Hand-over note: portable work light for track, power-line and rescue crews

I spent a night with a track maintenance crew. They work far from any mains supply and carry everything in from the van. They want a portable battery work light that stands on the ground, raises its own lamp and packs away into one piece. One person in gloves must set it up without tools.

What they need:
- Light from at least 1.2 m above the ground, so that it clears kneeling men and kit.
- A narrow beam down the line and a wide light on the job, used singly or together. Both together should draw at least 25 W and run for 7 hours on a charge. The crew must see how much charge is left.
- Aiming through at least 300 degrees round, and 80 degrees both up and down.
- Packed size of at most 570 x 310 x 220 mm, for the van's locker.
- At most 8 kg, carried by hand or on a shoulder strap.
- Stands fully raised on a 5 degree slope.
- No hand force above 60 N to set up, aim or pack away.
- People grab the raised lamp. It must take 30 N sideways at the light, with the case held down, without damage.
- Rain, mud and ballast dust: IP54.

It has to work with what they own. Their constant-current, constant-voltage chargers give 25.2 V through a 5.5 x 2.1 mm barrel plug. Phones and radios charge from a USB type A socket, 5 V and 2 A.

We expect to sell 5,000 a year. It is a middle-priced product: crews will pay for something that lasts, but they compare prices. Processes and suppliers are open.

**Design reasoning**

**Height out of a 570 mm locker**

The lamp must shine from 1.2 m and pack into 570 mm, so the mast has to fold and extend. The battery is the heaviest single item, so its case becomes the foot. A separate tripod would be a second thing to carry.

I put the hinge at the rear of the case, 140 mm above the ground, and lay the folded mast in a channel along the top. Two tubes reach only about 1.0 m, even with a case of the full 570 mm. Three reach about 1.15 m from a 510 mm case and pass only if the case grows. Four tubes of 35, 30, 25 and 20 mm draw out by 211, 260 and 307 mm. The lowest LED then stands at 1,374 mm and the lamp's top at 1,480 mm. The price is a third clamp and a slim top tube.

The lamp head is 182 mm wide. Laid on the roof it would bring the height to about 216 mm and take every knock. I hang it in a bay at the front, between two cheeks of the case.

**The battery**

The 25.2 V chargers settle six lithium cells in series, 21.6 V nominal. Both beams draw 31 W, or about 32 W with the cable's loss. Four cells in parallel hold 225 Wh, which is 7.0 h with nothing left for ageing. Five hold 21.6 V x 13 Ah = 281 Wh, or 8.8 h. The pack, 98 x 116 x 70 mm and 1.45 kg, lies low in the case under the mast's channel, in a padded cradle with a steel strap.

**Standing up and staying up**

A loose locking pin gets lost in ballast and needs a second hand. I want the mast to latch by itself. A ring slides on the bottom tube under a spring. As the mast comes upright, the ring rides over a catch on the hinge base and drops 5.5 mm behind it. Its recess is a 10 degree wedge, so it draws the tube against the catch and takes up wear. Lifting a fluted sleeve by 6.5 mm frees it. The spring has 2.5 mm wire, five coils and a rate of about 1.2 N/mm. Compressed by 11.5 to 18 mm, it gives 14 to 22 N.

A push of 30 N at the light, 1,275 mm above the pivot, puts 30 x 1,275 / 51 = 750 N on the catch. Hinge base and knuckle are therefore die-cast aluminium, A380, with reamed pivot holes. The base stands on a plastic floor, so a 2 mm steel plate beneath spreads the load of its four M5 screws.

The knuckle turns on two shoulder screws, one each side, which leaves the middle to the cable. On the left one, three disc springs press a friction washer. I estimate 4 N m of braking against 5.5 N m from the lowered mast, so the mast comes down slowly. The brake can't hold a drawn-out mast, so the tubes must be lowered before folding. Whoever lifts the sleeve too early drops the lamp on a kneeling man, so before release the lock needs an interlock that holds the sleeve down until all three tubes are in. How it senses them has to be worked out, and it may cost some of the tubes' travel. Until then this need is missed: the model has no interlock.

**Three clamps for gloved hands**

A twist-lock is slim, but a wet glove slips on it, and turning it twists the tubes. I use cam levers. Each collar is slit lengthwise, and across at half height. The lower half stays pinched on the outer tube; the upper half closes on the inner one when the lever turns an eccentric with 1.2 mm of throw. The bolt screws into the cam's pin, so the grip can be set.

The tubes are 6061-T6 with 1.2 mm walls, anodised. The third is the most stressed: 30 N x 740 mm / 510 mm³ = 44 MPa, of 275. Two ribs inside each outer tube run between the half bushes on the next tube, so no tube can turn and wind up the cable. That asks for three extrusions; the top tube is plain drawn stock. The acetal bushes have 0.4 mm of play on the diameter.

**The head**

Six LEDs with 10 degree lenses make the narrow beam, and eight with 60 degree lenses the wide one. They sit on a 1 mm FR4 board with filled vias, on a thermal pad against a die-cast housing with 14 rows of fins. With roughly 0.1 m² of fin and 20 W of heat, I expect about 40 K above the air; that needs a test. A clear cover closes the front on a foam gasket, squeezed from 3 to 2 mm under a screwed bezel.

The head tilts between two rubber friction washers. Below it the yoke turns in a socket on the top tube, braked by an O-ring, and a stop ends the turn before the cable winds up.

**The case**

The shells are PC-ASA, because the rubber in PC-ABS turns brittle in sunlight. They are injection moulded, 3.4 mm thick, and meet at half height so that each draws from its mould. A tongue squeezes a 3 mm sponge cord by a third. Eleven screws come up through towers that stop 0.3 mm short of each other, so that they load the seam and not the towers; two more close the handle. A breather vent evens out the pressure.

At 5,000 a year, moulds pay for the clamps, levers, sleeve, socket, yoke and bezel in glass-filled nylon, and for the bushes and mast clip in acetal. Flat gaskets are cut on steel-rule dies. Pack, sockets, lenses, vents, glands, coiled cable, disc springs and fasteners are bought.

**Putting it together**

The head is built first: board into housing, housing lowered onto the loaded lens holder, then gasket, cover and bezel. Next comes the mast, from the hinge upward: knuckle, bottom tube, lock, each further tube with its bushes and collar, swivel, head. Clip, sockets, panel and mast go on the top shell, battery and driver board into the bottom one. The leads have loops, so they can be plugged in with the top shell held 120 mm above its seat. Then the case is screwed shut.

**Against the brief**

- Packed size: met, 510 x 276 x 194 mm of 570 x 310 x 220.
- Mass: met, 6.4 kg of 8. Handle and strap pins are there; the strap itself isn't in the model yet and has to be added.
- Light height: met, 1,374 mm at the lowest LED, against 1,200.
- Two beams, 25 W: met, 31 W. A display shows the charge.
- 7 hours: met by sum for a new, warm pack, 8.8 h from the pack's rated capacity and about 8.3 h if the pack isn't fully emptied. Age and cold may take 15% of that; the cells' data must show that they don't take more. With the full 10 W taken from the USB socket all the time it is at best 281 / 42 = 6.7 h. Whether the 7 hours include that load is a question for the buyer; if so, the pack must grow.
- Aim: met, 340 degrees round, 98 and 100 degrees of tilt, against 300 and 80.
- 5 degree slope: to be tested. The mast stands 61 mm behind the rear feet, so backwards is the weak direction. With the centre of mass an estimated 370 mm up and 85 mm inside those feet, it tips at about 13 degrees.
- Gloves, no tools: to be tested. Latch, levers and keys need no tool; the keys, 13 x 9.5 mm, are the smallest thing to press.
- 60 N: to be tested. I estimate 25 N at a clamp lever, which depends on the bolt's setting, and 59 N to lift the mast out of its clip: 35 N for the jaws, 10 N for the hinge's brake and 14 N of weight. That leaves almost no margin, so the clip's jaws must be thinned before release.
- 30 N at the light: the tubes hold by sum; clamps, hinge and case floor are to be tested.
- IP54: to be tested with the port flap shut, above all under the hinge's foot.
- Charger and USB: the fit is met, 6 x 4.2 = 25.2 V through a 5.5 x 2.1 mm jack, and a type A socket, with both sockets behind a flap. The 5 V and 2 A aren't shown: the driver board's circuit has yet to be worked out.
- Price: not costed; parts, moulds and assembly have to be priced at 5,000 a year.
- Long life: not shown; latch, clamps and clip need a wear test.

Two compromises remain. Drawn out, the tubes overlap by only 42, 32 and 24 mm, 1.2 to 1.4 diameters. The collars' upper halves bring the guided length to 61, 51 and 43 mm, just over two diameters; longer bushes would cost height. And changing the battery means undoing 13 screws in the case and two in the strap.

design.py (build123d, millimetres) builds the pieces and their assembly, and ends with product, the parts list, where each made piece names the folder of its shop programs. Its other words: bodies: what moves as one, the first standing still; joins: how the copies of a body hold; joints: a tree, each at 0 in the pose drawn; after: joints that move first; holds_by: the pair that keeps a setting, or hand, or load; stops: copies that meet at the end of a range; followers: pushed along until they touch; springs: their two ends; cables: drawn only; order: each copy with the way it comes from, and how far; show: about six seconds of the product at work; limbs: a latch, tab or flap that bends as part of its piece; yearly: how many are made in a year; spec: the ratings, loads, sizes and flows of such a product. Part 1 of 2:

FILE: design.py
"""Portable work light: a battery case with a folding four-tube mast and a 14-LED head."""
import math
from functools import cache

from build123d import *


# ---- Case. The shells are drawn from their seam; a plan is its corners (x, y, radius), anticlockwise.
SEAM = 86  # the shells meet at half height, so that each draws from its mould
WALL, DRAFT = 3.4, 2
SIDE, FRONT, REAR = 130, -256, 252
RIDGE, DEPTH, SLOPE, EDGE = 79, 79, 4, 9  # the roof falls from the ridge to both sides
BAY_X, BAY_Y = 93.5, -184
FLANKS = [(SIDE, -98, 13), (64, -68, 22), (64, 58, 26), (SIDE, 88, 14), (SIDE, REAR, 34),
          (-SIDE, REAR, 34), (-SIDE, 100, 30), (-111, 62, 40), (-111, -58, 40), (-SIDE, -92, 30)]
NOSE = [(112, FRONT, 26), (SIDE, -208, 110), (SIDE, -110, 30)]
BUMPER_Z = 76.5
BUMPER = [(58, 197, 16), (SIDE + 0.6, 197, 16), (SIDE + 0.6, REAR + 0.6, 34.6), (58, REAR + 0.6, 16)]
HANDLE = [(129, -125, 14), (129, 115, 14), (76, 115, 14), (105, 52, 30), (98, -5, 200), (105, -62, 30), (76, -125, 14)]
HANDLE_H, HANDLE_BLEND, HANDLE_SCREWS = 18, 10, [(115, -40), (115, 30)]  # screws from below
BANDS, BAND_T, BAND_X, BAND_DEPTH = (-163, -136, 152, 179), 4.6, 138, 85
CHANNEL_X, CHANNEL_Z = 42.5, 11
RAIL_X, RAIL_W, RAIL_Z, RAIL_WEBS = 51, 13.5, 83, (-175, *BANDS[:2], -8, 18, *BANDS[2:], 212, 238)
TOWERS = {(-75, -149.5): -90, (-106, -112): 180, (-84, -32): 180, (-84, 36): 180, (-106, 122): 180, (-86, 222): 90,
          (75, -149.5): -90, (104, -116): 0, (36, 8): 0, (74, 86): -65, (86, 222): 90}  # screw towers, and the way of each one's rib to the wall
TOWER_TOP, LOW_TOWER, TOWER_GAP, PILOT = 40, -6, 0.3, 3.4  # the towers stop short of each other, so that the screws load the seam
SEAM_WALL, SPONGE, SEAM_GROOVE, TONGUE = 4.6, 3, (2.6, 4), (1.6, 2)  # width and depth; the tongue squeezes a sponge cord by a third
CORD, GROOVE_W, GROOVE_H = 1.5, 1.8, 1.2  # cord seal under the hinge, and its groove
FLOOR_HOLES = {(-40, 40): 8, (-104, -200): 5, (104, -200): 5}  # the case's vent and the cheeks' drains
HANDLE_DRAIN = (113.5, -5)
FLAT_SEAL, FLAT_FITTED = 1, 0.8  # rubber washers under sockets, glands and tower screws
LEDGE_Y, LEDGE_RIBS, LEDGE_PITCH = -216, 11, 17
FEET, FOOT_H = [(x, y) for x in (-106, 106) for y in (-149.5, 165.5)], SEAM - DEPTH
FRONT_PIN, REAR_PIN, PIN_L = (118, -184, 65, 48), (118, 211, -69, -60), 30  # strap pins: x, y, z, and the floor of the pocket
CLIP_Y, CLIP_W, CLIP_L, CLIP_FOOT, CLIP_KEY = -164, 66, 24, 23, 22
JAW_W, JAW_T, JAW_WRAP = 22, 3.4, 28
PANEL_XY, PANEL_W, PANEL_L, PANEL_SEAT = (89.5, 137.5), 54, 95, 3.2
PANEL_UNDER, PANEL_GASKET, OPENING, SKIRT = -1.9, 2, (45, 70), (44, 69)  # a foam ring seals the opening under the panel
FACIA, FACIA_T, MAT = (40.2, 65.2), 0.5, 1.2
PANEL_SCREWS = [(x, y) for x in (-15, 15) for y in (-42, 42)]
KEYS = [(x, y) for x in (-10, 10) for y in (-24.5, 24.5)]
KEY_W, KEY_L, WINDOW_W, WINDOW_L = 13, 9.5, 20, 24
KEY_BOARD, KEY_BOARD_Z, KEY_BOARD_HOLES = (42, 68), -7, [(-16.5, 0), (16.5, 0)]
PORT_Y, PORT_Z, FLAP_W, FLAP_H, FLAP_HINGE = 148, 36, 62, 38, -11
USB_AT, JACK_AT, FLAP_PEGS = (-13, 3), (17, 3), [(-18, -15), (18, -15)]
PCB, FLOOR, BOSS_H = 1.6, WALL - DEPTH, 14
PACK, PACK_X, PACK_Y, CRADLE_H = (98, 116, 70), -8, -70, 45  # 6 x 5 cells 18650
STRAP_T, STRAP_W, STRAP_R, STRAP_SCREW, STRAP_END = 2, 50, 2, 72, 81
FOAM, FOAM_FITTED, LINER, LINER_FITTED = 5, 3.5, 3, 2  # pads over the pack, and under and beside it
PACK_TOP = FLOOR + LINER_FITTED + PACK[2]
STRAP_Z = FLOOR + BOSS_H + 2
STRAP_LEG, STRAP_RISE = PACK[1] / 2 + 3.5, PACK_TOP + FOAM_FITTED - STRAP_Z
DRIVER, DRIVER_Y, DRIVER_HOLES = (110, 90), 118, [(x, y) for x in (-50, 50) for y in (-40, 40)]
DRIVER_PLUGS = {"battery": (-41, -37), "charger": (-18, -38), "usb": (36, -39), "head": (-14, 37), "keys": (50, -7)}
KEY_PLUG = (0, -12)

# ---- Hinge, drawn from its pivot
MAST_Y, PIVOT_Z = 227, 140
BASE_Z, BASE_T, BASE_X, BASE_FACE = SEAM + CHANNEL_Z - PIVOT_Z, 7, 39.5, 21.2
BASE_SCREWS, BASE_GLAND = [(x, y) for x in (-30.5, 30.5) for y in (-23, 13)], (0, 10)
PLATE_X, PLATE_Y, PLATE_T, PLATE_R, PLATE_HOLE, PLATE_NOTCH = 42, (-34, 20.5), 2, 3, 5.5, 22
PIVOT_D, LUG_IN, LUG_OUT, PIVOT_SHOULDER = 8, 21.3, 26.9, 12  # a shoulder screw each side leaves the middle to the cable
# The left screw's three disc springs (1,160 N) draw the knuckle onto a friction washer: 4 N m brake the unlocked mast
BRAKE_SHOULDER, BRAKE_D, BRAKE_T, BRAKE_FACE, DISC_FITTED = 16, 22, 2.5, 28.8, 1.15
BRAKE_PAD = LUG_IN + BRAKE_SHOULDER - 3 * DISC_FITTED
GUIDE_FLAT = 0.8  # on the cable guide's flange; it keeps the gate's vestige off the socket
KNUCKLE_X, KNUCKLE_R, KNUCKLE_BACK, CONE_TOP, SOCKET_FLOOR, GUIDE_T, GUIDE_H = 32.5, 33, 20.5, 46, 9, 1.5, 23
RING_Z, RING_D, RING_H, RING_CHAMFER = 48, 52, 11.5, 1  # the ring can sink to the knuckle as its wedge wears
RING_RECESS, RING_DEEP, RING_BORE, RING_SPIGOT, SPIGOT_H = 48.8, 8, 35.3, 44.1, 7.5  # inside
WEDGE, CATCH_W, CATCH_H, LOCK_LIFT = 10, 20, 5.5, 6.5  # the ring wedges the tube against the base's catch
SLEEVE_D, SLEEVE_H, SLEEVE_WAIST, SLITS, SLIT_H, STOP_H = 49, 51.5, 40.5, ((-67, 60), (-113, 8)), 3.2, 17
NECK_D, NECK_LAP, NECK_PLAY = 46.2, 3, 1  # the sleeve's neck slides into the stop collar, which the pinch screw draws in
STOP_RIBS = (9, 172)  # number, and angle of the last: they carry the stop collar's ears on the tube
SPRING_D, SPRING_WIRE, SPRING_COILS, SPRING_FREE = 41, 2.5, 5, 65
SPRING_L = SLEEVE_H + NECK_LAP + LOCK_LIFT - SPIGOT_H

# ---- Mast
TUBES, TUBE_WALL, PLAY = (35, 30, 25, 20), 1.2, 0.4
KEY_RIB, BUSH_GAP = (3.6, 0.9), 4  # two ribs in a tube run between the next one's half bushes and keep it from turning
COLLAR_Z, COLLAR_H, COLLAR_WALL, EAR, SLIT = 386, 39, 3.5, 12, 2.6
COLLAR_RIBS, COLLAR_PLAY = (7, 135), 0.3  # the ribs guide the inner tube; pinching the lower half takes a third of their play
COLLAR_LEAD = 0.5  # leads a collar onto its outer tube
CAM_SEAT, PINCH_SEAT, NUT_SEAT = 8, 5.5, 4.5  # floors of the pockets in the ears
BUSHES, PEG_D = (42, 32, 24), 5  # lengths of the guide bushes
CAM_R, CAM_H, CAM_THROW, OVER_CENTRE, LEVER_H, LEVER_OPEN, CAM_PIN_D = 7, 12, 1.2, 6, 18, 90, 8  # cams behind the collars
CAP_D, CAP_H, CAP_SCREW = 29, 44, 24
CAP_LEAD, CAP_LEAD_ANGLE, TUBE_CHAMFER = 1.5, 20, 0.5  # they lead the swivel's O-ring into the socket (ISO 3601-2) and the top tube
PAN_LUG, PAN_R, PAN_STOP = 10, 20, 90  # a stop behind the mast saves the cable from twisting
PAN_RANGE = [PAN_STOP + PAN_LUG - 180, PAN_STOP - PAN_LUG + 180]
CAP_Z = COLLAR_Z + 3 * COLLAR_H
YOKE_X, YOKE_T, YOKE_H, SPIGOT_L, LUG_X = 18.5, 4.5, 35, 34, 12.1
TILT_Z = CAP_Z + CAP_H + YOKE_H
GRIP_SEAT = -4  # of the cable's grip in the yoke
TUBE_FOOT = [PIVOT_Z + SOCKET_FLOOR + GUIDE_T + 2 * bool(k) for k in range(4)]
TUBE_TOP = [COLLAR_Z + (k + 0.5) * COLLAR_H for k in range(3)] + [CAP_Z + CAP_H - 3]
TRAVEL = [TUBE_TOP[k] - TUBE_FOOT[k + 1] - BUSHES[k] for k in range(3)]

# ---- Head, drawn from the tilt pivot with z toward the light
HEAD_HALF = [(24, 15, 10), (47, -26, 8), (91, -26, 15), (91, 120, 20)]
FIN_HALF = [(38, 22, 10), (63, -25, 6), (90, -25, 14), (90, 119.5, 19)]
BACK_Z, SEAT_Z, BOARD_Z, LAND_Z, COVER_Z, BEZEL_Z, RIM_Z = 6, 9.6, 10.1, 20.1, 22.1, 24.1, 26.5
RIM, COVER_INSET, WINDOW_INSET, GASKET_T = 2.5, 10.6, 14, 3
GATE_X, GATE_TAB = 28, (12, 2)  # cover and bezel are gated between two screws, the cover on a tab past the gasket
FIN_PITCH, FIN_H, FIN_ROWS = 9, 24, [k for k in range(-2, 14) if k not in (0, 9)]
SPOTS = [(x, y) for x in (-20, 20) for y in (91, 65.5, 40)]
FLOODS = [(x, y) for x in (-60, 60) for y in (91, 65.5, 40, 14.5)]
SPOT_D, FLOOD_D, LENS_H, LED_PCB, HEAD_DRILL, HEAD_TAP = 20, 18, 9.5, 1, 9, 7.5
LENSES = {**dict.fromkeys(SPOTS, SPOT_D), **dict.fromkeys(FLOODS, FLOOD_D)}
BEZEL_SCREWS = [(0, 113.8), (0, 21.2), *((s * x, y) for s in (-1, 1) for x, y in ((56, 113.8), (84.8, 86), (84.8, 14), (66, -19.8)))]
HOLDER_PEGS = [(-40, 63), (40, 63)]
BOARD_SCREWS, HEAD_GLAND = [(s * x, y) for s in (-1, 1) for x, y in ((40, 97), (40, 45), (70, 27))], (0, 40.5)
HEAD_CABLE, GLAND_Z, TILT_RANGE, HEAD_VENT = 4, 2.4, [-98, 100], (0, 81)  # the gland lines its hole up to the seat
SPANNER_GAP = [(34, 12, 0), (19, 58.5, 10)]  # in the fins, from the notch to the gland
CORE, CORE_BEND = 1.1, 4.5  # the cable's cores, 0.25 mm2, and their radius where they leave the gland
LED_PADS = {"FLOOD+": (0, 99), "FLOOD-": (29, 33.3), "SPOT+": (0, 90), "SPOT-": (0, 50), "NTC": (0, 62)}

UP = (Align.CENTER, Align.CENTER, Align.MIN)
CUT = Mode.SUBTRACT


def tan(degrees):
    return math.tan(math.radians(degrees))


def polar(radius, degrees):
    return radius * math.cos(math.radians(degrees)), radius * math.sin(math.radians(degrees))


def mirrored(half):
    return half + [(-x, y, r) for x, y, r in reversed(half)]


def oblong(x0, x1, y0, y1, r=0):
    return [(x0, y0, r), (x1, y0, r), (x1, y1, r), (x0, y1, r)]


def centred(size, r=0):
    return oblong(-size[0] / 2, size[0] / 2, -size[1] / 2, size[1] / 2, r)


def each(places, shape):
    return [Pos(at) * shape for at in places]


def corners(plan, inset=0):
    """Each corner moved in by inset: its point, radius, and the ways in and out."""
    for a, b, c in zip(plan[-1:] + plan[:-1], plan, plan[1:] + plan[:1]):
        u, v = (Vector(b[:2]) - Vector(a[:2])).normalized(), (Vector(c[:2]) - Vector(b[:2])).normalized()
        radius = max(b[2] - inset * math.copysign(1, u.cross(v).Z), min(b[2], 2))
        yield Vector(b[:2]) + Vector(-u.Y - v.Y, u.X + v.X) * (inset / (1 + u.dot(v))), radius, u, v


def outline(plan, inset=0):
    """The face of a plan, with its corners rounded."""
    bends = []
    for p, r, u, v in corners(plan, inset):
        half = math.acos(u.dot(v)) / 2
        bends.append((p - u * r * math.tan(half), p + (v - u).normalized() * r * (1 / math.cos(half) - 1), p + v * r * math.tan(half)))
    edges = [Edge.make_line(a[2], b[0]) for a, b in zip(bends, bends[1:] + bends[:1])]
    face = Face(Wire(edges + [Edge.make_three_point_arc(*b) for b in bends if b[0] != b[2]]))
    return face if face.normal_at().Z > 0 else -face


def drafted(plan, z0, z1, draft, inset=0):
    """A plan drawn at z0 that narrows toward z1."""
    solid = Solid.extrude_taper(outline(plan, inset), (0, 0, abs(z1 - z0)), draft)
    return Pos(0, 0, z0) * (solid if z1 > z0 else solid.mirror(Plane.XY))


def both_ways(plan, half, draft=1):
    return drafted(plan, 0, half, draft).fuse(drafted(plan, 0, -half, draft))


def post(d, z0, z1, draft=1):
    """A round boss or core pin, d across at z0, that grows toward z1."""
    h = abs(z1 - z0)
    return Solid.make_cone(d / 2, d / 2 + h * tan(draft), h, Plane((0, 0, z0), z_dir=(0, 0, z1 - z0)))


def sector(r0, r1, start, angle, z0, z1):
    section = Face(Wire.make_polygon([(r0, 0, z0), (r1, 0, z0), (r1, 0, z1), (r0, 0, z1)]))
    return Rot(0, 0, start) * Solid.revolve(section, angle, Axis.Z)


def turned(*profile):
    with BuildPart() as part:
        with BuildSketch(Plane.XZ):
            Polygon(*profile, align=None)
        revolve(axis=Axis.Z)
    return part.part


def drilled(blank, holes):
    """Holes are (mouth, way, diameter, depth)."""
    with BuildPart() as part:
        add(blank)
        add([Solid.make_cylinder(d / 2, depth, Plane(at, z_dir=way)) for at, way, d, depth in holes], mode=CUT)
    return part.part


HEAD = mirrored(HEAD_HALF)
ROOM = [(-SIDE, BAY_Y, 4), (SIDE, BAY_Y, 4), *FLANKS]  # what the seal encloses
BASE_SEAL = oblong(-36, 36, -29.5, 20, 5)  # under the hinge's foot, round its holes
PANEL = Pos(*PANEL_XY, RIDGE - PANEL_XY[0] * tan(SLOPE)) * Rot(0, SLOPE, 0)
PORTS = Plane((SIDE - PORT_Z * tan(DRAFT), PORT_Y, PORT_Z), (0, 1, 0), (1, 0, tan(DRAFT))).location
PORT_HOLES = [(USB_AT, 20.5), (JACK_AT, 8.4), *((at, 4) for at in FLAP_PEGS)]
PANEL_PILOTS = [((PANEL * Pos(x, y, -PANEL_SEAT)).position, (-tan(SLOPE), 0, -1), 2.3, 8) for x, y in PANEL_SCREWS]


# ================================================================ case
def lump(plan, height, edge, inset, draft=DRAFT, roof=False):
    """A drafted block on the seam with a rounded top edge."""
    with BuildPart() as block:
        add(drafted(plan, 0, height - inset + roof, draft, inset))
        for side in (-1, 1) if roof else ():
            split(bisect_by=Plane((0, 0, height - inset), z_dir=(side * tan(SLOPE), 0, 1)), keep=Keep.BOTTOM)
        upper = [e for e in block.edges() if e.bounding_box().min.Z > height / 2]
        fillet([e for e in upper if max(abs(v.X) for v in e.vertices()) > 0.1], edge - inset)  # all but the ridge
    return block.part


def bay(grow=0):
    """Where the head is stowed."""
    return drafted(mirrored([(BAY_X + 2, -300, 0), (BAY_X, BAY_Y, 3)]), 110, 0, 1, -grow - 110 * tan(1))


@cache
def hull(top, inset):
    """Body, nose and rear bumpers of one half, less the bay; inset by the wall it is the room inside."""
    height, joint = RIDGE if top else DEPTH, Plane((0, BANDS[0] + inset / 4, 0), z_dir=(0, 1, -tan(1)))
    bumper = lump(BUMPER, BUMPER_Z if top else DEPTH + 1, EDGE + 3, inset and inset + 0.3)
    with BuildPart() as body:
        add(lump([(-SIDE, -220, 20), (SIDE, -220, 20), *FLANKS], height, EDGE, inset, roof=top).split(joint, Keep.TOP))
        add(lump(mirrored(NOSE), height, 13, inset, 3.5, top).split(joint, Keep.BOTTOM))
        add([bumper, bumper.mirror(Plane.YZ)])
        add(bay(inset), mode=CUT)
        if inset:  # bulkhead that keeps the cheeks out of the sealed room
            add(drafted(oblong(-140, 140, BAY_Y - 0.9, BAY_Y + WALL + 0.9), 90, -1, 0.55), mode=CUT)
    return body.part


def band(y, height, x0=-BAND_X, x1=BAND_X):
    """A guard rib round the case."""
    with BuildPart() as rib:
        with BuildSketch(Plane.XZ.offset(-y)):
            lean = height * tan(DRAFT)
            add(outline([(x0, 0, 0), (x1, 0, 0), (x1 - lean, height, min(12, height / 2)), (x0 + lean, height, min(12, height / 2))]))
        extrude(amount=BAND_T, both=True)
        add(drafted(oblong(-150, 150, y - BAND_T / 2, y + BAND_T / 2), 0, 90, 0.55), mode=Mode.INTERSECT)
    return rib.part


def strap_recess(pin, grow=0):
    """The corner pocket that a strap pin crosses, open to the side and away from the seam."""
    x, y, z, floor = pin
    plan = [(x - 10, y - 12, 3), (x + 50, y - 13, 3), (x + 50, y + 13, 3), (x - 10, y + 12, 3)]
    return drafted(plan, math.copysign(100, z), floor - math.copysign(grow, z), 1, -grow)


def pin_dimple(grow=0):
    x, y, z, _ = FRONT_PIN
    return drafted(oblong(x - 5, x + 1, y - 25, y - 18, 1), z + 8, z - grow, 1, -grow)


def strap_pin(pin):
    return Solid.make_cylinder(2, PIN_L, Plane((pin[0], pin[1] - PIN_L / 2, pin[2]), z_dir=(0, 1, 0)))


def with_handle(top, inset):
    body, handle = hull(top, inset), lump(HANDLE, HANDLE_H, 11, inset)
    with BuildPart() as case:
        add([body, handle])
        fillet([e for e in new_edges(body, handle, combined=case.part) if e.center().Z > 0.1], HANDLE_BLEND + inset)
    return case.part


def handle_room(top):
    """The hollow of the handle, outside the sealed room."""
    with BuildPart() as room:
        add(with_handle(top, WALL))
        add(drafted(oblong(0, 150, -130, 130), 0, 40, 1), mode=Mode.INTERSECT)
        add(drafted(ROOM, 40, -1, 0.6, -0.4), mode=CUT)
    return room.part


def seal_ring(plan, inset, width, z0, z1, draft=1):
    """A groove or tongue that follows a plan, and narrows toward z1."""
    return drafted(plan, z0, z1, draft, inset - width / 2).cut(drafted(plan, z0, z1, -draft, inset + width / 2))


def hollow(top):
    """The cheeks and the sealed room of one half. The bottom's wall thickens toward the seam, to take the groove."""
    with BuildPart() as room:
        add(hull(top, WALL))
        add(drafted(ROOM, 0, RIDGE, 0.55, WALL + 0.2 if top else SEAM_WALL), mode=Mode.INTERSECT)
        add(hull(top, WALL).split(Plane.XZ.offset(-BAY_Y)))
        if not top:  # the cheeks' walls are thinned where they meet the bulkhead, against sink
            add(each([(s * (BAY_X + 5.6), BAY_Y - 3.5) for s in (-1, 1)], drafted(centred((6, 7)), 0, DEPTH - WALL, 0.55)))
    return room.part if top else room.part.mirror(Plane.XY)


def tower_top(at):
    return LOW_TOWER if abs(at[0]) < CHANNEL_X else TOWER_TOP


def tower_ribs(z0, z1):
    return [Pos(at) * Rot(0, 0, way) * drafted(oblong(0, 45, -0.9, 0.9), z0, z1, -0.55) for at, way in TOWERS.items()]


def cheek_keys(grow=0):  # they keep the halves of the cheeks in line
    key = drafted(centred((1.3, 52)), 0, -TONGUE[1] - 2 * grow, 3, -grow)
    return [Pos(s * (BAY_X + 2.3), BAY_Y - 34) * Rot(0, 0, s) * key for s in (-1, 1)]


def channel(grow=0):
    """Where the mast is stowed."""
    return drafted(oblong(-CHANNEL_X, CHANNEL_X, -300, 300), 100, CHANNEL_Z - grow, DRAFT, -grow - (100 - CHANNEL_Z) * tan(DRAFT))


def grip_rib():
    with BuildPart() as rib:
        with BuildSketch(Plane.XZ):
            add(outline([(119.5, 68, 0), (127, 58, 0), (127.7, 58, 0), (127.2, 70.8, 5), (119.5, 71.3, 0)]))
        extrude(amount=2.2, both=True)
        add(drafted(oblong(110, 135, -2.1, 2.1), 57, 73, 2), mode=Mode.INTERSECT)
    return rib.part


def port_pins():
    return [Solid.make_cylinder(d / 2, 30, Plane((PORTS * Pos(at)).position - Vector(WALL + 1, 0, 0), z_dir=(1, 0, 0))) for at, d in PORT_HOLES]

@cache
def top_shell_moulding():
    seat, panel = PIVOT_Z - CLIP_FOOT - SEAM, centred((PANEL_W, PANEL_L), 6)
    pedestal = oblong(-CLIP_W / 2, CLIP_W / 2, CLIP_Y - 9, CLIP_Y + 13, 2)
    with BuildPart() as room:  # the hollow, less what stands in it
        add(hollow(True))
        add([channel(WALL), strap_recess(FRONT_PIN, WALL + 1), pin_dimple(2.4), PANEL * drafted(panel, 0, -PANEL_SEAT - WALL, 10, -WALL)], mode=CUT)
        add(drafted(pedestal, 0, seat - WALL, 1, 3))
        add([Pos(0, CLIP_Y) * post(8.4, CHANNEL_Z, seat), *each(TOWERS, post(8.6, TOWER_TOP, RIDGE, 0.6)), *tower_ribs(TOWER_TOP + 4, RIDGE),
             *each([(PACK_X - 15, PACK_Y), (PACK_X + 15, PACK_Y)], drafted(centred((2, 100)), PACK_TOP + FOAM_FITTED + STRAP_T + 0.7, CHANNEL_Z, -1)),  # they back the strap
             *(PANEL * boss for boss in each(PANEL_SCREWS, post(5.2, -13.4, -WALL, 5)))], mode=CUT)
    with BuildPart() as trough:  # the channel, less the keyed pedestal of the clip
        add(channel())
        add([drafted(pedestal, CHANNEL_Z, seat, 1), *each([(-CLIP_KEY, CLIP_Y), (CLIP_KEY, CLIP_Y)], drafted(centred((3.6, 24)), CHANNEL_Z, seat + 1.5, 1))], mode=CUT)
    with BuildPart() as grip_room:
        add(handle_room(True))
        add(each(HANDLE_SCREWS, post(8.4, 0, HANDLE_H)), mode=CUT)
    with BuildPart() as rails:
        with BuildSketch(Plane.YZ):
            add(outline(oblong(RAIL_WEBS[0] - 2, RAIL_WEBS[-1] + 2, 50, RAIL_Z, 7)))
        extrude(amount=2 * RAIL_X, both=True)
        add(Compound([drafted(oblong(x - RAIL_W / 2, x + RAIL_W / 2, RAIL_WEBS[0] - 2, RAIL_WEBS[-1] + 2, 3), 58, RAIL_Z + 1, 1) for x in (-RAIL_X, RAIL_X)]), mode=Mode.INTERSECT)
    rail_pockets = [drafted(oblong(x - 3.4, x + 3.4, a + 1.6, b - 1.6, 1), RAIL_Z, RAIL_Z - 7, 2) for x in (-RAIL_X, RAIL_X) for a, b in zip(RAIL_WEBS, RAIL_WEBS[1:])]
    bands = [band(y, RAIL_Z) for y in BANDS[:2]] + [band(y, RAIL_Z, x1=0) for y in BANDS[2:]]
    bands += [band(y, PORT_Z - FLAP_H / 2 - 1, 100) for y in BANDS[2:]] + [band(191, 77, RAIL_X, SIDE + 2.5)]  # round the flap and the panel
    label = Pos(-81, 0, RIDGE - 81 * tan(SLOPE)) * Rot(0, -SLOPE, 0) * drafted(centred((30, 62), 2), 1, -0.6, 10)
    roof = lambda x, y: CHANNEL_Z if abs(x) < CHANNEL_X else BUMPER_Z if y > BUMPER[0][1] else RIDGE - abs(x) * tan(SLOPE)
    pilots = [Pos(at) * post(PILOT, tower_top(at), roof(*at) - 3, -0.5) for at in TOWERS]
    pilots += [*each(HANDLE_SCREWS, post(PILOT, 0, HANDLE_H - WALL, -0.5)), Pos(0, CLIP_Y) * post(PILOT, seat, seat - 15, -0.5)]
    with BuildPart() as shell:
        add([with_handle(True, 0), *bands, rails.part, *each([(0, PORT_Y + 9 * k - 4) for k in range(-3, 4)], grip_rib())])
        add([trough.part, room.part, grip_room.part, *rail_pockets, strap_recess(FRONT_PIN), strap_pin(FRONT_PIN), pin_dimple(), label], mode=CUT)
        add([Pos(at) * post(8.6, LOW_TOWER, CHANNEL_Z - 1, 0.6) for at in TOWERS if tower_top(at) < 0])
        add(pilots, mode=CUT)
        add([PANEL * drafted(panel, 1, -PANEL_SEAT, 10, -1), PANEL * drafted(centred(OPENING, 3), 0, -PANEL_SEAT - WALL - 1, 9, -1.2), *port_pins(),
             *(Pos(x, MAST_Y + y) * post(d, 0, CHANNEL_Z + 1) for (x, y), d in [(BASE_GLAND, 12.2), *((at, 5.3) for at in BASE_SCREWS)])], mode=CUT)
        with Locations((0, MAST_Y, CHANNEL_Z)):
            add([seal_ring(BASE_SEAL, 0, GROOVE_W, 0, -GROOVE_H), Pos(BASE_GLAND) * post(15.6, -GROOVE_H, 0)], mode=CUT)
        add([seal_ring(ROOM, SEAM_WALL / 2, TONGUE[0], 0, -TONGUE[1], 5), *cheek_keys()])
    return shell.part


def make_top_shell():
    return drilled(top_shell_moulding(), PANEL_PILOTS)


def cradle():
    """Gusseted walls that reach past the pack's middle."""
    plan, top = centred((PACK[0] + 2 * LINER_FITTED, PACK[1] + 0.6), 6), FLOOR + CRADLE_H
    with BuildPart() as walls:
        add([drafted(plan, FLOOR, top, 0.55, -2.9), *each([(0, -38), (0, 0), (0, 38)], drafted(centred((PACK[0] + 42, 2.6)), FLOOR, top - 3, 0.55))])
        add([drafted(plan, FLOOR, top, -0.55), drafted(centred((STRAP_W + 2, 2 * STRAP_END)), FLOOR + 12, top, -1)], mode=CUT)
    return Pos(PACK_X, PACK_Y) * walls.part


def make_bottom_shell():
    strap, driver = [(PACK_X, PACK_Y + y) for y in (-STRAP_SCREW, STRAP_SCREW)], [(x, DRIVER_Y + y) for x, y in DRIVER_HOLES]
    towers = [(*at, tower_top(at) - TOWER_GAP) for at in TOWERS]  # each ends in a cup that leads the top's boss in
    with BuildPart() as room:  # the hollow, less the battery's cradle, the ribs and the bosses
        add(hollow(False))
        add([strap_recess(REAR_PIN, WALL + 1), cradle(), *tower_ribs(LOW_TOWER - 2, -DEPTH),
             *each(strap, post(8.4, STRAP_Z, FLOOR)), *each(driver, post(6.4, FLOOR + BOSS_H, FLOOR))], mode=CUT)
    with BuildPart() as ledge:  # under the stowed head
        with Locations(Plane.XZ.offset(-BAY_Y - 2).location * Pos(0, 1.8 - DEPTH)):
            rib = drafted(centred((3, 8.4)), 0, BAY_Y + 2 - LEDGE_Y + 0.5, 1)
            add([drafted(centred((2 * BAY_X + 6, 3.6)), 0, BAY_Y + 2 - LEDGE_Y, 0.8), *each([(LEDGE_PITCH * (k - LEDGE_RIBS // 2), 0) for k in range(LEDGE_RIBS)], rib)])
    with BuildPart() as shell:
        add([*(s.mirror(Plane.XY) for s in (with_handle(False, 0), *(band(y, BAND_DEPTH) for y in BANDS))), ledge.part])
        add([room.part, handle_room(False).mirror(Plane.XY), strap_recess(REAR_PIN), strap_pin(REAR_PIN),
             seal_ring(ROOM, SEAM_WALL / 2, SEAM_GROOVE[0], 0, -SEAM_GROOVE[1]), *cheek_keys(0.1),
             *each(strap, post(PILOT, STRAP_Z, FLOOR, -0.5)), *each(driver, post(2.4, FLOOR + BOSS_H, FLOOR + 3, -0.5))], mode=CUT)
        add([*(Pos(x, y) * post(15, z + 2.5, FLOOR - 2) for x, y, z in towers), *each(HANDLE_SCREWS, post(13, 0, WALL - HANDLE_H - 0.5))])
        add([*(Pos(x, y) * post(10, z - WALL, -DEPTH - 3).fuse(post(4.6, z, z - WALL), post(9, z, z + 3, 15)) for x, y, z in towers),
             *each(HANDLE_SCREWS, post(9, -WALL, -HANDLE_H - 1).fuse(post(4.6, 0, -WALL))),
             *(Pos(at) * post(d, FLOOR + 0.5, -DEPTH - 1) for at, d in FLOOR_HOLES.items()), Pos(HANDLE_DRAIN) * post(3, WALL + 1 - HANDLE_H, -HANDLE_H - 1)], mode=CUT)
    return shell.part


def make_cord(d, plan, inset=0):
    path = outline(plan, inset).outer_wire()
    with BuildPart() as cord:
        with BuildSketch(Plane(path @ 0, z_dir=path % 0)):
            Circle(d / 2)
        sweep(path=path, is_frenet=False)
    return cord.part


def clip_pin():
    return Rot(-90, 0, 0) * post(8.6, -20, 45).fuse(post(4.6, -CLIP_FOOT - 1, -19))


def make_mast_clip():
    """Drawn from the axis of the folded mast: a stiff U with two sprung jaws."""
    r, x, z, w = CAP_D / 2, CLIP_W / 2, CLIP_L / 2, JAW_W / 2
    with BuildPart() as clip:
        with BuildSketch(Plane.XZ):
            Polygon((r, 0), (r + 0.15, -w), (r + JAW_T - 0.15, -w), (r + JAW_T, 0), (r + JAW_T - 0.15, w), (r + 0.15, w), align=None)
        revolve(axis=Axis.Z, revolution_arc=JAW_WRAP)
        add(Solid.revolve(clip.faces().sort_by(Axis.Y)[0], -90, Axis.Z))
        add(both_ways([(*polar(r + 0.2, JAW_WRAP - 1), 0.3), (*polar(r + JAW_T - 0.3, JAW_WRAP - 8), 0.3), (17, 12.3, 0.7), (15.4, 12.8, 0.7)], w - 0.2, 0.6))  # lead-in
        mirror(about=Plane.YZ)
        add(both_ways(mirrored([(5.8, -21, 0), (5.8, -15, 0), (3, -15.8, 0)]), 6.5))
        add(both_ways(mirrored([(x, -CLIP_FOOT, 1.5), (x, 21, 1.5), (19.5, 21, 1), (19.5, -20.2, 16)]), z))
        pocket = drafted([(11, -20.7, 0.8), (17.5, -20.7, 1), (19.5, -19.1, 1), (24.5, -19.1, 1), (26.5, -20.7, 1), (x - 2.4, -20.7, 1),
                          (x - 2.4, 18.6, 1), (21.9, 18.6, 1), (21.9, -12.4, 10)], -z, z - 2.4, 0.7)
        add([pocket, pocket.mirror(Plane.YZ)], mode=CUT)  # cored from behind
        with Locations((-CLIP_KEY, -CLIP_FOOT), (CLIP_KEY, -CLIP_FOOT)):
            add([drafted(centred((3.4, 3.4)), 0, end, -0.7) for end in (-z, z)], mode=CUT)
        add(clip_pin(), mode=CUT)
    return clip.part


KEY, WINDOW = centred((KEY_W, KEY_L), 4), centred((WINDOW_W, WINDOW_L), 1)
PANEL_RING = centred((OPENING[0] + 7.8, OPENING[1] + 7.2), 6), 3  # the gasket's outline and width


def make_panel():
    """A clear cover over the display. Its skirt keeps it flat on the gasket, and carries the key board; its bosses bottom on the shell."""
    with BuildPart() as panel:
        add(drafted(centred((PANEL_W, PANEL_L), 6), PANEL_UNDER, 1, 3))
        add(drafted(centred((42, 70), 3), 1, 0.6, 10), mode=CUT)
        add(seal_ring(centred(SKIRT, 3), 0.85, 1.7, PANEL_UNDER, KEY_BOARD_Z))
        with Locations(*KEY_BOARD_HOLES):
            add(post(4.8, KEY_BOARD_Z, PANEL_UNDER))
            add(post(1.8, KEY_BOARD_Z, -1.5, -0.5), mode=CUT)
        with Locations(*PANEL_SCREWS):
            add(post(6.4, -PANEL_SEAT, PANEL_UNDER, 5))
            add([post(3.2, -PANEL_SEAT, 1, 5), post(6, -0.3, 2, 8)], mode=CUT)
        add(each(KEYS, drafted(KEY, PANEL_UNDER, 2, -1, 0.25)), mode=CUT)
    return panel.part


def make_panel_gasket():
    return gasket(PANEL_RING[0], 0, PANEL_RING[1], PANEL_GASKET)


def facia_plan():
    """Notched for the panel's posts."""
    x, y, notch = FACIA[0] / 2, FACIA[1] / 2, KEY_BOARD_HOLES[1][0] - 2.8
    return mirrored([(x, -y, 2), (x, -3, 0.5), (notch, -3, 2.5), (notch, 3, 2.5), (x, 3, 0.5), (x, y, 2)])


def make_facia():
    """The grey plate under the clear panel."""
    with BuildPart() as facia:
        with BuildSketch():
            add(outline(facia_plan()))
            add([outline(WINDOW), *each(KEYS, outline(KEY, -0.2))], mode=CUT)
        extrude(amount=FACIA_T)
    return facia.part


def make_keypad():
    """Each key is a hollow plug that seals its hole in the panel and stands on the board; its thin top presses a switch."""
    mat, top = PANEL_UNDER - FACIA_T - MAT, 2.4
    with BuildPart() as pad:
        with BuildSketch(Plane.XY.offset(mat)):
            add(outline(facia_plan()))
            RectangleRounded(WINDOW_W + 3.6, WINDOW_L + 3.6, 0.5, mode=CUT)
        extrude(amount=MAT)
        with Locations(*KEYS):
            add([drafted(KEY, mat, z, 0.5) for z in (top, KEY_BOARD_Z)])
            add(drafted(KEY, KEY_BOARD_Z, top - 0.8, 0.5, 1.2), mode=CUT)
            add(post(3, KEY_BOARD_Z + 1.7, top - 0.5))
    return pad.part


def make_port_flap():
    with BuildPart() as flap:
        add(drafted(oblong(-FLAP_W / 2, FLAP_W / 2, -FLAP_H / 2, FLAP_H / 2, 7), 0, 5, 3))
        fillet(flap.faces().sort_by(Axis.Z)[-1].edges(), 1.5)
        add(drafted(oblong(10, 24, 15, FLAP_H / 2 + 5, 2), 2, 4.5, 3))  # pull tab
        with Locations((0, FLAP_HINGE)):  # hinge groove
            Box(FLAP_W, 2, 7, mode=CUT)
        for at, d in ((USB_AT, 23.2), (JACK_AT, 9.4)):  # cups that grip the sockets
            with Locations(at):
                Cylinder(d / 2, 3.2, align=UP, mode=CUT)
        with Locations(*FLAP_PEGS):  # they plug their holes
            add([post(4.5, 0, -WALL - 0.1, 0.01), post(5.6, -WALL - 0.1, -WALL - 3, -25)])
    return flap.part


def make_battery_strap():
    rise, t = STRAP_RISE + STRAP_T / 2, STRAP_T / 2
    with BuildPart() as strap:
        with BuildLine(Plane.YZ):
            FilletPolyline((-STRAP_END, t), (-STRAP_LEG, t), (-STRAP_LEG, rise), (STRAP_LEG, rise), (STRAP_LEG, t), (STRAP_END, t), radius=STRAP_R + t)
        with BuildSketch(Plane.XZ.offset(STRAP_END)):
            with Locations((0, t)):
                Rectangle(STRAP_W, STRAP_T)
        sweep()
        with Locations((0, -STRAP_SCREW), (0, STRAP_SCREW)):
            Hole(2.25)
    return strap.part


def board(plan, holes, inset=0, thickness=PCB):
    with BuildPart() as pcb:
        with BuildSketch():
            add(outline(plan, inset))
            for at, d in holes:
                with Locations(at):
                    Circle(d / 2, mode=CUT)
        extrude(amount=thickness)
    return pcb.part


def gasket(plan, outer, inner, thickness):
    with BuildPart() as ring:
        with BuildSketch():
            add(outline(plan, outer))
            add(outline(plan, inner), mode=CUT)
        extrude(amount=thickness)
    return ring.part


def make_key_board():
    return board(centred(KEY_BOARD, 3), [(at, 2.7) for at in KEY_BOARD_HOLES])


def make_driver_board():
    return board(centred(DRIVER, 3), [(at, 3.2) for at in DRIVER_HOLES])


# ================================================================ hinge
BASE_HOLES = [*(((x, y, BASE_Z), (0, 0, 1), 5, BASE_T) for x, y in BASE_SCREWS), ((*BASE_GLAND, BASE_Z), (0, 0, 1), 12, BASE_T)]
PIVOT_HOLE = ((-BRAKE_PAD, 0, 0), (1, 0, 0), PIVOT_D, BRAKE_PAD + KNUCKLE_X)


def brake_seat():
    """Squares the left lug for the friction washer."""
    return Solid.make_cylinder(BRAKE_D / 2 + 3, 100, Plane((BRAKE_T - BRAKE_FACE, 0, 0), z_dir=(-1, 0, 0)))


def hinge_base_casting():
    """Foot, back plate, two ribbed lugs for the pivot, and the catch, which cradles the tube and lifts the lock ring on its ramp."""
    face, top, draft = Plane.XZ.offset(-BASE_FACE).location, CONE_TOP - 0.3, BASE_FACE * tan(1)
    tube, tip, wedge = TUBES[0] / 2, RING_Z + CATCH_H, lambda z: RING_RECESS / 2 - (z - RING_Z) * tan(WEDGE)
    with BuildPart() as catch:
        add(turned((tube, CONE_TOP - 4), (wedge(top), CONE_TOP - 10), (wedge(top), top), (wedge(tip), tip), (wedge(tip) - 1, tip), (tube, tip - 4.5)))
        add(face * both_ways(oblong(-CATCH_W / 2, CATCH_W / 2, 30, 60), 10, 2), mode=Mode.INTERSECT)
    with BuildPart() as base:
        with Locations(face):
            add(drafted(mirrored([(BASE_X, BASE_Z - 1.3, 0), (BASE_X, 29, 2), (24, 29, 4), (15, top, 2)]), 0, -5.8, 2))
            add(drafted(oblong(-BASE_X, BASE_X, BASE_Z - 1.3, BASE_Z + BASE_T), 0, 54, 0.8))
            add(drafted(oblong(-8, 8, BASE_Z + 4, BASE_Z + 12), 0, 55, -0.8), mode=CUT)  # the gland lines its hole to the top
            for s in (-1, 1):
                lug = sorted((s * (LUG_IN - draft + 0.1), s * (LUG_OUT + draft)))
                add(drafted(oblong(s * 37 - 2.5, s * 37 + 2.5, 16, 29, 1.5), 0, 31, 1))
                add(drafted(oblong(s * 37 - 2.5, s * 37 + 2.5, BASE_Z + 3, -24, 1.5), 0, 44, 1))
                add([drafted(oblong(*lug, -12, 12), 0, BASE_FACE + 11, 1), drafted(oblong(*lug, BASE_Z + 3, 0), 0, BASE_FACE - 5, 1)])
                add(drafted(oblong(s * 19 - 4, s * 19 + 4, -8.3, -4.8), 0, BASE_FACE + 4, 1))  # keeps the pivot's nut from turning
        fillet([e for e in base.edges().filter_by(Axis.X) if abs(e.center().Y + 11) < 0.1 and abs(e.center().Z) < 12.5], 10)
        add(brake_seat(), mode=CUT)
        add(catch.part)
    return base.part


def make_hinge_base():
    return drilled(hinge_base_casting().split(Plane.XY.offset(BASE_Z)), [*BASE_HOLES, PIVOT_HOLE])


def make_backing_plate():  # spreads the hinge's load over the channel's floor
    with BuildPart() as plate:
        with BuildSketch():
            add(outline(oblong(-PLATE_X, PLATE_X, *PLATE_Y, PLATE_R)))
            with Locations(*BASE_SCREWS):
                Circle(PLATE_HOLE / 2, mode=CUT)
            SlotCenterPoint((0, PLATE_Y[1]), BASE_GLAND, PLATE_NOTCH, mode=CUT)
        extrude(amount=PLATE_T)
    return plate.part


KNUCKLE_REAR = Plane((0, KNUCKLE_BACK, 0), z_dir=(0, 1, tan(1)))


def knuckle_casting():
    """A hollow bell, open below and behind, round the socket of the bottom tube."""
    r, wall, tube, notch = KNUCKLE_R, 3.5, TUBES[0] / 2, CONE_TOP - 9
    with BuildPart() as bell:
        with BuildSketch(Plane.YZ):
            add(outline([(wall - r - 0.8, -30, 0), (30, -30, 0), (30, r - wall, 0), (wall - r + 0.8, r - wall, r - wall - 1)]))
        extrude(amount=40, both=True)
        add(drafted(oblong(-28.9, 28.9, -50, 50), -30, 40, 1.5), mode=Mode.INTERSECT)
        with BuildSketch(Plane.XZ):
            Polygon((0, 5), (27.5, 5), (27, 27), (23.4, CONE_TOP - 4), (0, CONE_TOP - 4), align=None)
        revolve(axis=Axis.Z)
        add([post(40.2, SOCKET_FLOOR - 2.5, CONE_TOP, 1.2), drafted(oblong(-14, 14, 0, 40), notch - 3.5, CONE_TOP, -2)], mode=CUT)
    with BuildPart() as knuckle:
        with BuildSketch(Plane.YZ):
            add(outline([(0.4 - r, -2, 1), (-6, -20.8, 14), (20.8, -20.8, 20.8), (20.8, r, 0), (-r - 0.3, r, r - 1)]))
        extrude(amount=40, both=True)
        add(both_ways(oblong(-KNUCKLE_X, KNUCKLE_X, -r - 0.5, 40, 9), 40), mode=Mode.INTERSECT)
        with BuildSketch(Plane.XZ):
            Polygon((0, 5), (31.6, 5), (31, 27), (RING_D / 2 + 0.4, CONE_TOP), (0, CONE_TOP), align=None)
        revolve(axis=Axis.Z)
        split(bisect_by=KNUCKLE_REAR, keep=Keep.BOTTOM)
        add(Rot(0, -90, 0) * post(BRAKE_D, BRAKE_PAD, KNUCKLE_X - 2, 10))  # pad for the disc springs
        add(bell.part, mode=CUT)
        add([post(2 * tube - 2, SOCKET_FLOOR, CONE_TOP), post(26, 0, SOCKET_FLOOR + 1, 2),
             drafted(oblong(-CATCH_W / 2 - 0.6, CATCH_W / 2 + 0.6, 0, 40), notch, CONE_TOP, -2)], mode=CUT)  # the notch takes the catch
    return knuckle.part


SOCKET_BORE = ((0, 0, CONE_TOP), (0, 0, -1), TUBES[0] + 0.1, CONE_TOP - SOCKET_FLOOR)
BRAKE_CUTTER, BRAKE_REACH = 8, BRAKE_D / 2 + 1


def make_knuckle():
    with BuildPart() as knuckle:
        add(knuckle_casting())
        with BuildSketch(Plane.XY.offset(BRAKE_REACH)):  # the brake's face is milled square
            with Locations((BRAKE_CUTTER / 2 - BRAKE_FACE, KNUCKLE_BACK)):
                SlotCenterPoint((0, 0), (0, KNUCKLE_BACK + BRAKE_REACH), BRAKE_CUTTER)
        extrude(amount=-KNUCKLE_R - BRAKE_REACH, mode=CUT)
    return drilled(knuckle.part, [SOCKET_BORE, PIVOT_HOLE])

def make_cable_guide():
    """Trapped under the bottom tube. It grips the coil's foot inside the top tube, and its trumpet lets the cable fold in a wide arc.."""
    r, top = TUBES[0] / 2 - 0.1, GUIDE_H
    with BuildPart() as guide:
        with BuildSketch(Plane.XZ):
            Polygon((8.8, 0), (r, 0), (r, GUIDE_T), (8.8, GUIDE_T), (8.2, GUIDE_T + 0.6), (7.3, top - 1.5), (5.8, top),
                    (4, top), (4, top - 2), (5.7, top - 2), (6.7, 2.4), (7.3, 0.8), align=None)
        revolve(axis=Axis.Z)
        split(bisect_by=Plane((0, r - GUIDE_FLAT, 0), z_dir=(0, 1, tan(DRAFT))), keep=Keep.BOTTOM)
        with PolarLocations(11.2, 2):  # drains
            Hole(1.5)
    return guide.part


def make_lock_ring():
    r, c, top = RING_D / 2, RING_CHAMFER, RING_H + SPIGOT_H
    with BuildPart() as ring:
        with BuildSketch(Plane.XZ):
            Polygon((RING_RECESS / 2, 0), (r - c, 0), (r, c), (r, RING_H - c), (r - c, RING_H), (RING_SPIGOT / 2, RING_H), (RING_SPIGOT / 2, top - 0.5),
                    (RING_SPIGOT / 2 - 0.5, top), (RING_BORE / 2, top), (RING_BORE / 2, RING_DEEP), (RING_RECESS / 2 - RING_DEEP * tan(WEDGE), RING_DEEP), align=None)
        revolve(axis=Axis.Z)
    return ring.part


def make_lock_sleeve():
    """Lifted against its spring, it frees the hinge."""
    r, neck, top, slit = SLEEVE_D / 2, NECK_D / 2, SLEEVE_H + NECK_LAP, SLEEVE_H - SLIT_H
    with BuildPart() as sleeve:
        with BuildSketch(Plane.XZ):
            Polygon((0, 0), (r - 0.2, 0), (r + 0.2, SLEEVE_WAIST), (r, SLEEVE_WAIST + 2.5), (neck, SLEEVE_H - LOCK_LIFT - 0.3), (neck - 0.1, top), (0, top), align=None)
        revolve(axis=Axis.Z)
        with PolarLocations(r + 6.8, 16):
            add(post(14.4, SLEEVE_WAIST - 0.5, 0, 0.9), mode=CUT)
        Cylinder(RING_SPIGOT / 2 - 0.04, SPIGOT_H + 0.5, align=UP, mode=CUT)
        add([post(SPRING_D + 1, slit, z, 0.6) for z in (SPIGOT_H, top)], mode=CUT)
        add([sector(19, 26, start, angle, slit, top) for start, angle in SLITS], mode=CUT)
    return sleeve.part


def make_lock_spring():
    return washer(SPRING_D - 2 * SPRING_WIRE, SPRING_D, SPRING_L)


# ================================================================ mast
def ribbed_bore(bore, root, z0, z1, ribs, last):
    """A bore with ribs under a closed top, and the slit beside it."""
    with BuildPart() as core:
        with BuildSketch(Plane.XY.offset(z0)):
            Circle(root / 2)
            with PolarLocations(root / 2, ribs, -last, 2 * last, endpoint=True):
                Rectangle(root - bore + 1, 3.4, mode=CUT)
            Circle(bore / 2)
        extrude(amount=z1 - z0 - 2.5)
        Cylinder(bore / 2, z1, align=UP)
        add(drafted(oblong(-40, 0, -SLIT / 2 - 0.2, SLIT / 2 + 0.2), 0, z1, 0.55))
    return core.part


def stop_collar_core():
    """Room for the sleeve's neck, under the ribs that seat the spring."""
    return ribbed_bore(TUBES[0] + 0.1, SLEEVE_D - 6, 0, STOP_H, *STOP_RIBS).fuse(post(NECK_D + NECK_PLAY, NECK_LAP + LOCK_LIFT, 0, 0.6))


STOP_D = SLEEVE_D + 1
STOP_SCREW = (-STOP_D / 2 - 5.5, 0, STOP_H - 6)


def make_stop_collar():
    with BuildPart() as collar:
        Cylinder(STOP_D / 2, STOP_H, align=UP)
        fillet(collar.edges().sort_by(Axis.Z)[-1], 1)
        with BuildSketch(Plane.XZ):
            with Locations((STOP_SCREW[0] + 5, STOP_SCREW[2])):
                SlotOverall(21, 11)
        extrude(amount=5, both=True, taper=2)
        add(stop_collar_core(), mode=CUT)
        with Locations(Pos(STOP_SCREW) * Rot(90, 0, 0)):
            Hole(2.2)
    return collar.part


def tube_holes(k):
    """Holes for the pegs of the bushes, and in the top tube for the swivel screw."""
    r = TUBES[k] / 2
    pegs = [((s * r, 0, BUSHES[k - 1] / 2), (-s, 0, 0), PEG_D, 3) for s in (-1, 1)] if k else []
    return pegs + [((0, r, CAP_Z + CAP_SCREW - TUBE_FOOT[k]), (0, -1, 0), 4.5, 3)] * (k == 3)


def tube_section(k):
    bore = TUBES[k] / 2 - TUBE_WALL
    with BuildSketch() as section:
        Circle(TUBES[k] / 2)
        Circle(bore, mode=CUT)
        if k < 3:
            with Locations((0, -bore), (0, bore)):
                RectangleRounded(KEY_RIB[0], 2 * KEY_RIB[1], 0.4)
    return section.face()


def make_tube(k):
    with BuildPart() as tube:
        extrude(tube_section(k), amount=TUBE_TOP[k] - TUBE_FOOT[k], dir=(0, 0, 1))
        if k == 3:
            chamfer(tube.faces().sort_by(Axis.Z)[-1].inner_wires().edges(), TUBE_CHAMFER)
    return drilled(tube.part, tube_holes(k)) if k else tube.part


def make_bush(k):
    """Half of the guide at the foot of the tube in tube k."""
    r, outer = TUBES[k + 1] / 2, (TUBES[k] - PLAY) / 2 - TUBE_WALL
    lip = r - TUBE_WALL
    with BuildPart() as bush:
        with BuildSketch(Plane.XZ):
            Polygon((r, 0), (lip, 0), (lip, -0.8), (lip + 0.6, -1.4), (outer - 0.6, -1.4), (outer, -0.4), (outer, BUSHES[k]), (r, BUSHES[k]), align=None)
        revolve(axis=Axis.Z)
        split(bisect_by=Plane.YZ.offset(BUSH_GAP / 2))
        with BuildSketch(Plane.YZ.offset(r - TUBE_WALL + 0.2)):
            with Locations((0, BUSHES[k] / 2)):
                Circle(PEG_D / 2 - 0.1)
        extrude(amount=TUBE_WALL + 0.1)
    return bush.part


def bolt_x(k):
    return -TUBES[k] / 2 - 4.5


def collar_core(k):
    r = TUBES[k] / 2 + 0.05
    seat = Solid.make_cylinder(r, COLLAR_H / 2), Solid.make_cone(r + COLLAR_LEAD, r, COLLAR_LEAD)
    return ribbed_bore(TUBES[k + 1] + COLLAR_PLAY, 2 * r, COLLAR_H / 2, COLLAR_H, *COLLAR_RIBS).fuse(*seat)


def make_collar(k):
    """The lower half is pinched on tube k; the cam draws the upper half shut on the next tube, with its bolt set about two turns past touching, so that the lever takes 25 N."""
    low, high = (Pos(bolt_x(k), 0, COLLAR_H * f) for f in (0.25, 0.75))
    cheeks = drafted(oblong(-5.5, 2.5, -CAM_H / 2 - 2.2, CAM_H / 2 + 2.2, 1), 0, EAR + 10, 0.6) - drafted(centred((20, CAM_H + 0.4)), EAR, EAR + 11, -0.6)  # keep the open lever in its plane
    with BuildPart() as collar:
        Cylinder(TUBES[k] / 2 + COLLAR_WALL, COLLAR_H, align=UP)
        chamfer(collar.edges().filter_by(GeomType.CIRCLE), 0.8)
        with BuildSketch(Plane.XZ):
            with Locations(*[(bolt_x(k) + 3.5, COLLAR_H * f) for f in (0.25, 0.75)]):
                RectangleRounded(18, 13, 3)
        extrude(amount=EAR, both=True, taper=1.5)
        add(high * Rot(-90, 0, 0) * cheeks)
        add(collar_core(k), mode=CUT)
        with BuildSketch(Plane.YZ):  # cross slit that frees the halves
            with Locations((0, COLLAR_H / 2)):
                Polygon((-25, -1.1), (0, -0.6), (25, -1.1), (25, 1.1), (0, 0.6), (-25, 1.1), align=None)
        extrude(amount=-TUBES[k], mode=CUT)
        with Locations(*(at * Rot(turn, 0, 0) for at in (low, high) for turn in (-90, 90))):
            add(post(4.3, 0, 25), mode=CUT)
        pocket = [(*polar(4.1, 30 + 60 * i), 0) for i in range(6)]  # keeps the nut from turning
        add([low * Rot(90, 0, 0) * post(7.4, PINCH_SEAT, 25), low * Rot(-90, 0, 0) * drafted(pocket, 25, NUT_SEAT, 0.6, -0.3),
             high * Rot(90, 0, 0) * post(7.4, CAM_SEAT, 25), high * Rot(-90, 0, 0) * drafted(centred((4.5, 6), 2), 0, 25, -1)], mode=CUT)
    return collar.part


def cam_centre(k):
    return bolt_x(k) - polar(CAM_THROW, OVER_CENTRE)[1], EAR + CAM_R


def cam_pin(k):
    return bolt_x(k), EAR + CAM_R + polar(CAM_THROW, OVER_CENTRE)[0]


def lever_slot(k):
    x, y = cam_pin(k)
    return Pos(x + 2.3, y + 2, 0) * Rot(0, 90, 0) * drafted(oblong(-2.6, 2.6, -16, 1.8), -40, 0, 0.6)


def make_lever(k):
    """Drawn shut, from the mast's axis: the cam has passed over centre and the tail lies on the collar. Open, it rests on its square heel."""
    r, (x, y) = TUBES[k] / 2 + COLLAR_WALL, cam_pin(k)
    tail = [(x - CAM_R, y - 1, 0), (x + 1, y + 0.5, 0), (-7, r, 5), (*polar(r / polar(1, 20)[0], 70), r), (*polar(math.hypot(r, 13), 50 - math.degrees(math.atan2(13, r))), 1.2),
            (*polar(r + 9.5, 24), 1.2), (*polar(r + 4.6, 42), 10), (*polar(r + 5.4, 70), r * 0.8), (-6, r + 3.8, 5), (x + 1, y + 5, 0), (x - CAM_R, y + 5, 0.5)]
    with BuildPart() as lever:
        with Locations(cam_centre(k)):
            add([post(2 * CAM_R, 0, z, -0.6) for z in (-CAM_H / 2, CAM_H / 2)])
        add(both_ways(tail, LEVER_H / 2, 0.6))
        with Locations((x, y)):
            add([post(CAM_PIN_D + 0.2, 0, z, 0.7) for z in (-LEVER_H / 2, LEVER_H / 2)], mode=CUT)
            add([post(2 * CAM_R + 4, s * CAM_H / 2, s * LEVER_H, 10) for s in (-1, 1)], mode=CUT)  # room for the collar's cheeks
        add(lever_slot(k), mode=CUT)
    return lever.part


CAM_PIN_HOLE = ((0, -CAM_PIN_D / 2, 0), (0, 1, 0), 4, CAM_PIN_D)


def make_cam_pin():  # the cam bolt screws into it and sets the grip
    with BuildPart() as pin:
        Cylinder(CAM_PIN_D / 2, CAM_H)
    return drilled(pin.part, [CAM_PIN_HOLE])


def cap_core():
    """A drafted lead, a straight seat for the top tube, and a lip that rests on its end."""
    r, lip = TUBES[3] / 2, TUBES[3] / 2 - TUBE_WALL
    return turned((0, 0), (r + 0.3, 0), (r + 0.05, 20), (r + 0.05, CAP_H - 3), (lip, CAP_H - 3), (lip, CAP_H), (0, CAP_H))


def cap_mouth():
    return post(TUBES[3] - 2 * TUBE_WALL, CAP_H - CAP_LEAD, CAP_H, CAP_LEAD_ANGLE)


def make_swivel_socket():
    with BuildPart() as cap:
        with BuildSketch(Plane.XZ):
            Polygon((0, 0), (12, 0), (12, 4), (CAP_D / 2 + 0.5, 4.3), (CAP_D / 2 + 0.5, 6), (CAP_D / 2, 6.6), (CAP_D / 2, CAP_H - 0.6), (CAP_D / 2 - 0.6, CAP_H), (0, CAP_H), align=None)
        revolve(axis=Axis.Z)
        add([cap_core(), cap_mouth()], mode=CUT)
        bracket = Plane.XZ * drafted(oblong(-4, 4, CAP_H - 4, CAP_H + 1), -11, -PAN_R, 1)  # under the tooth of the pan stop
        add(bracket.split(Plane.XY.offset(CAP_H), Keep.BOTTOM))
        add(sector(11, PAN_R, PAN_STOP - PAN_LUG / 2, PAN_LUG, CAP_H, CAP_H + 2.6))
        with Locations(Pos(0, 0, CAP_SCREW) * Rot(-90, 0, 0)):
            Cylinder(2.5, CAP_D, align=UP, mode=CUT)
    return cap.part


def yoke_cores():
    """The cable's bore, and the pocket for its grip."""
    return [post(8, GRIP_SEAT, -SPIGOT_L, 0.7), post(11.6, GRIP_SEAT, 70)]


TILT_HOLE = ((-YOKE_X, 0, 0), (1, 0, 0), 6.2, 2 * YOKE_X)


def yoke_moulding():
    """Drawn from the tilt pivot. The spigot has a groove for the O-ring and one for the swivel screw."""
    r, inner, groove = (TUBES[3] - PLAY) / 2 - TUBE_WALL, YOKE_X - YOKE_T, CAP_SCREW - CAP_H
    with BuildPart() as yoke:
        with BuildSketch(Plane.XZ):
            add(outline(mirrored([(YOKE_X, 3, 8), (YOKE_X, YOKE_H + 10, 0)])))
            add(outline(mirrored([(inner, 3 + YOKE_T, 4), (inner, YOKE_H + 20, 0)])), mode=CUT)
        extrude(amount=10, both=True, taper=0.6)
        fillet([e for e in yoke.edges().filter_by(Axis.X) if e.center().Z > YOKE_H and abs(e.center().Y) > 9], 9)
        with BuildSketch(Plane.XZ):  # spigot
            Polygon((0, 3.5), (0, -SPIGOT_L), (r - 1, -SPIGOT_L), (r, 1 - SPIGOT_L), (r, groove - 2.5), (5.8, groove - 2.4), (5.8, groove + 2.4), (r, groove + 2.5),
                    (r, -10.4), (7.2, -10.3), (7.2, -7.7), (r, -7.6), (r, 0), (10.6, 0), (10.6, 3.5), align=None)
        revolve(axis=Axis.Z)
        add([sector(9, PAN_R, 180 - PAN_LUG / 2, PAN_LUG, 0.3, 3), sector(9, PAN_R, 172, 16, 3, 7.5)])  # finger of the pan stop
        add(Plane.XZ * drafted(oblong(-2, 2, 3, 4.8), 9, 12.5, 2))  # tab that points along the beam
        add(yoke_cores(), mode=CUT)
    return Pos(0, 0, -YOKE_H) * yoke.part
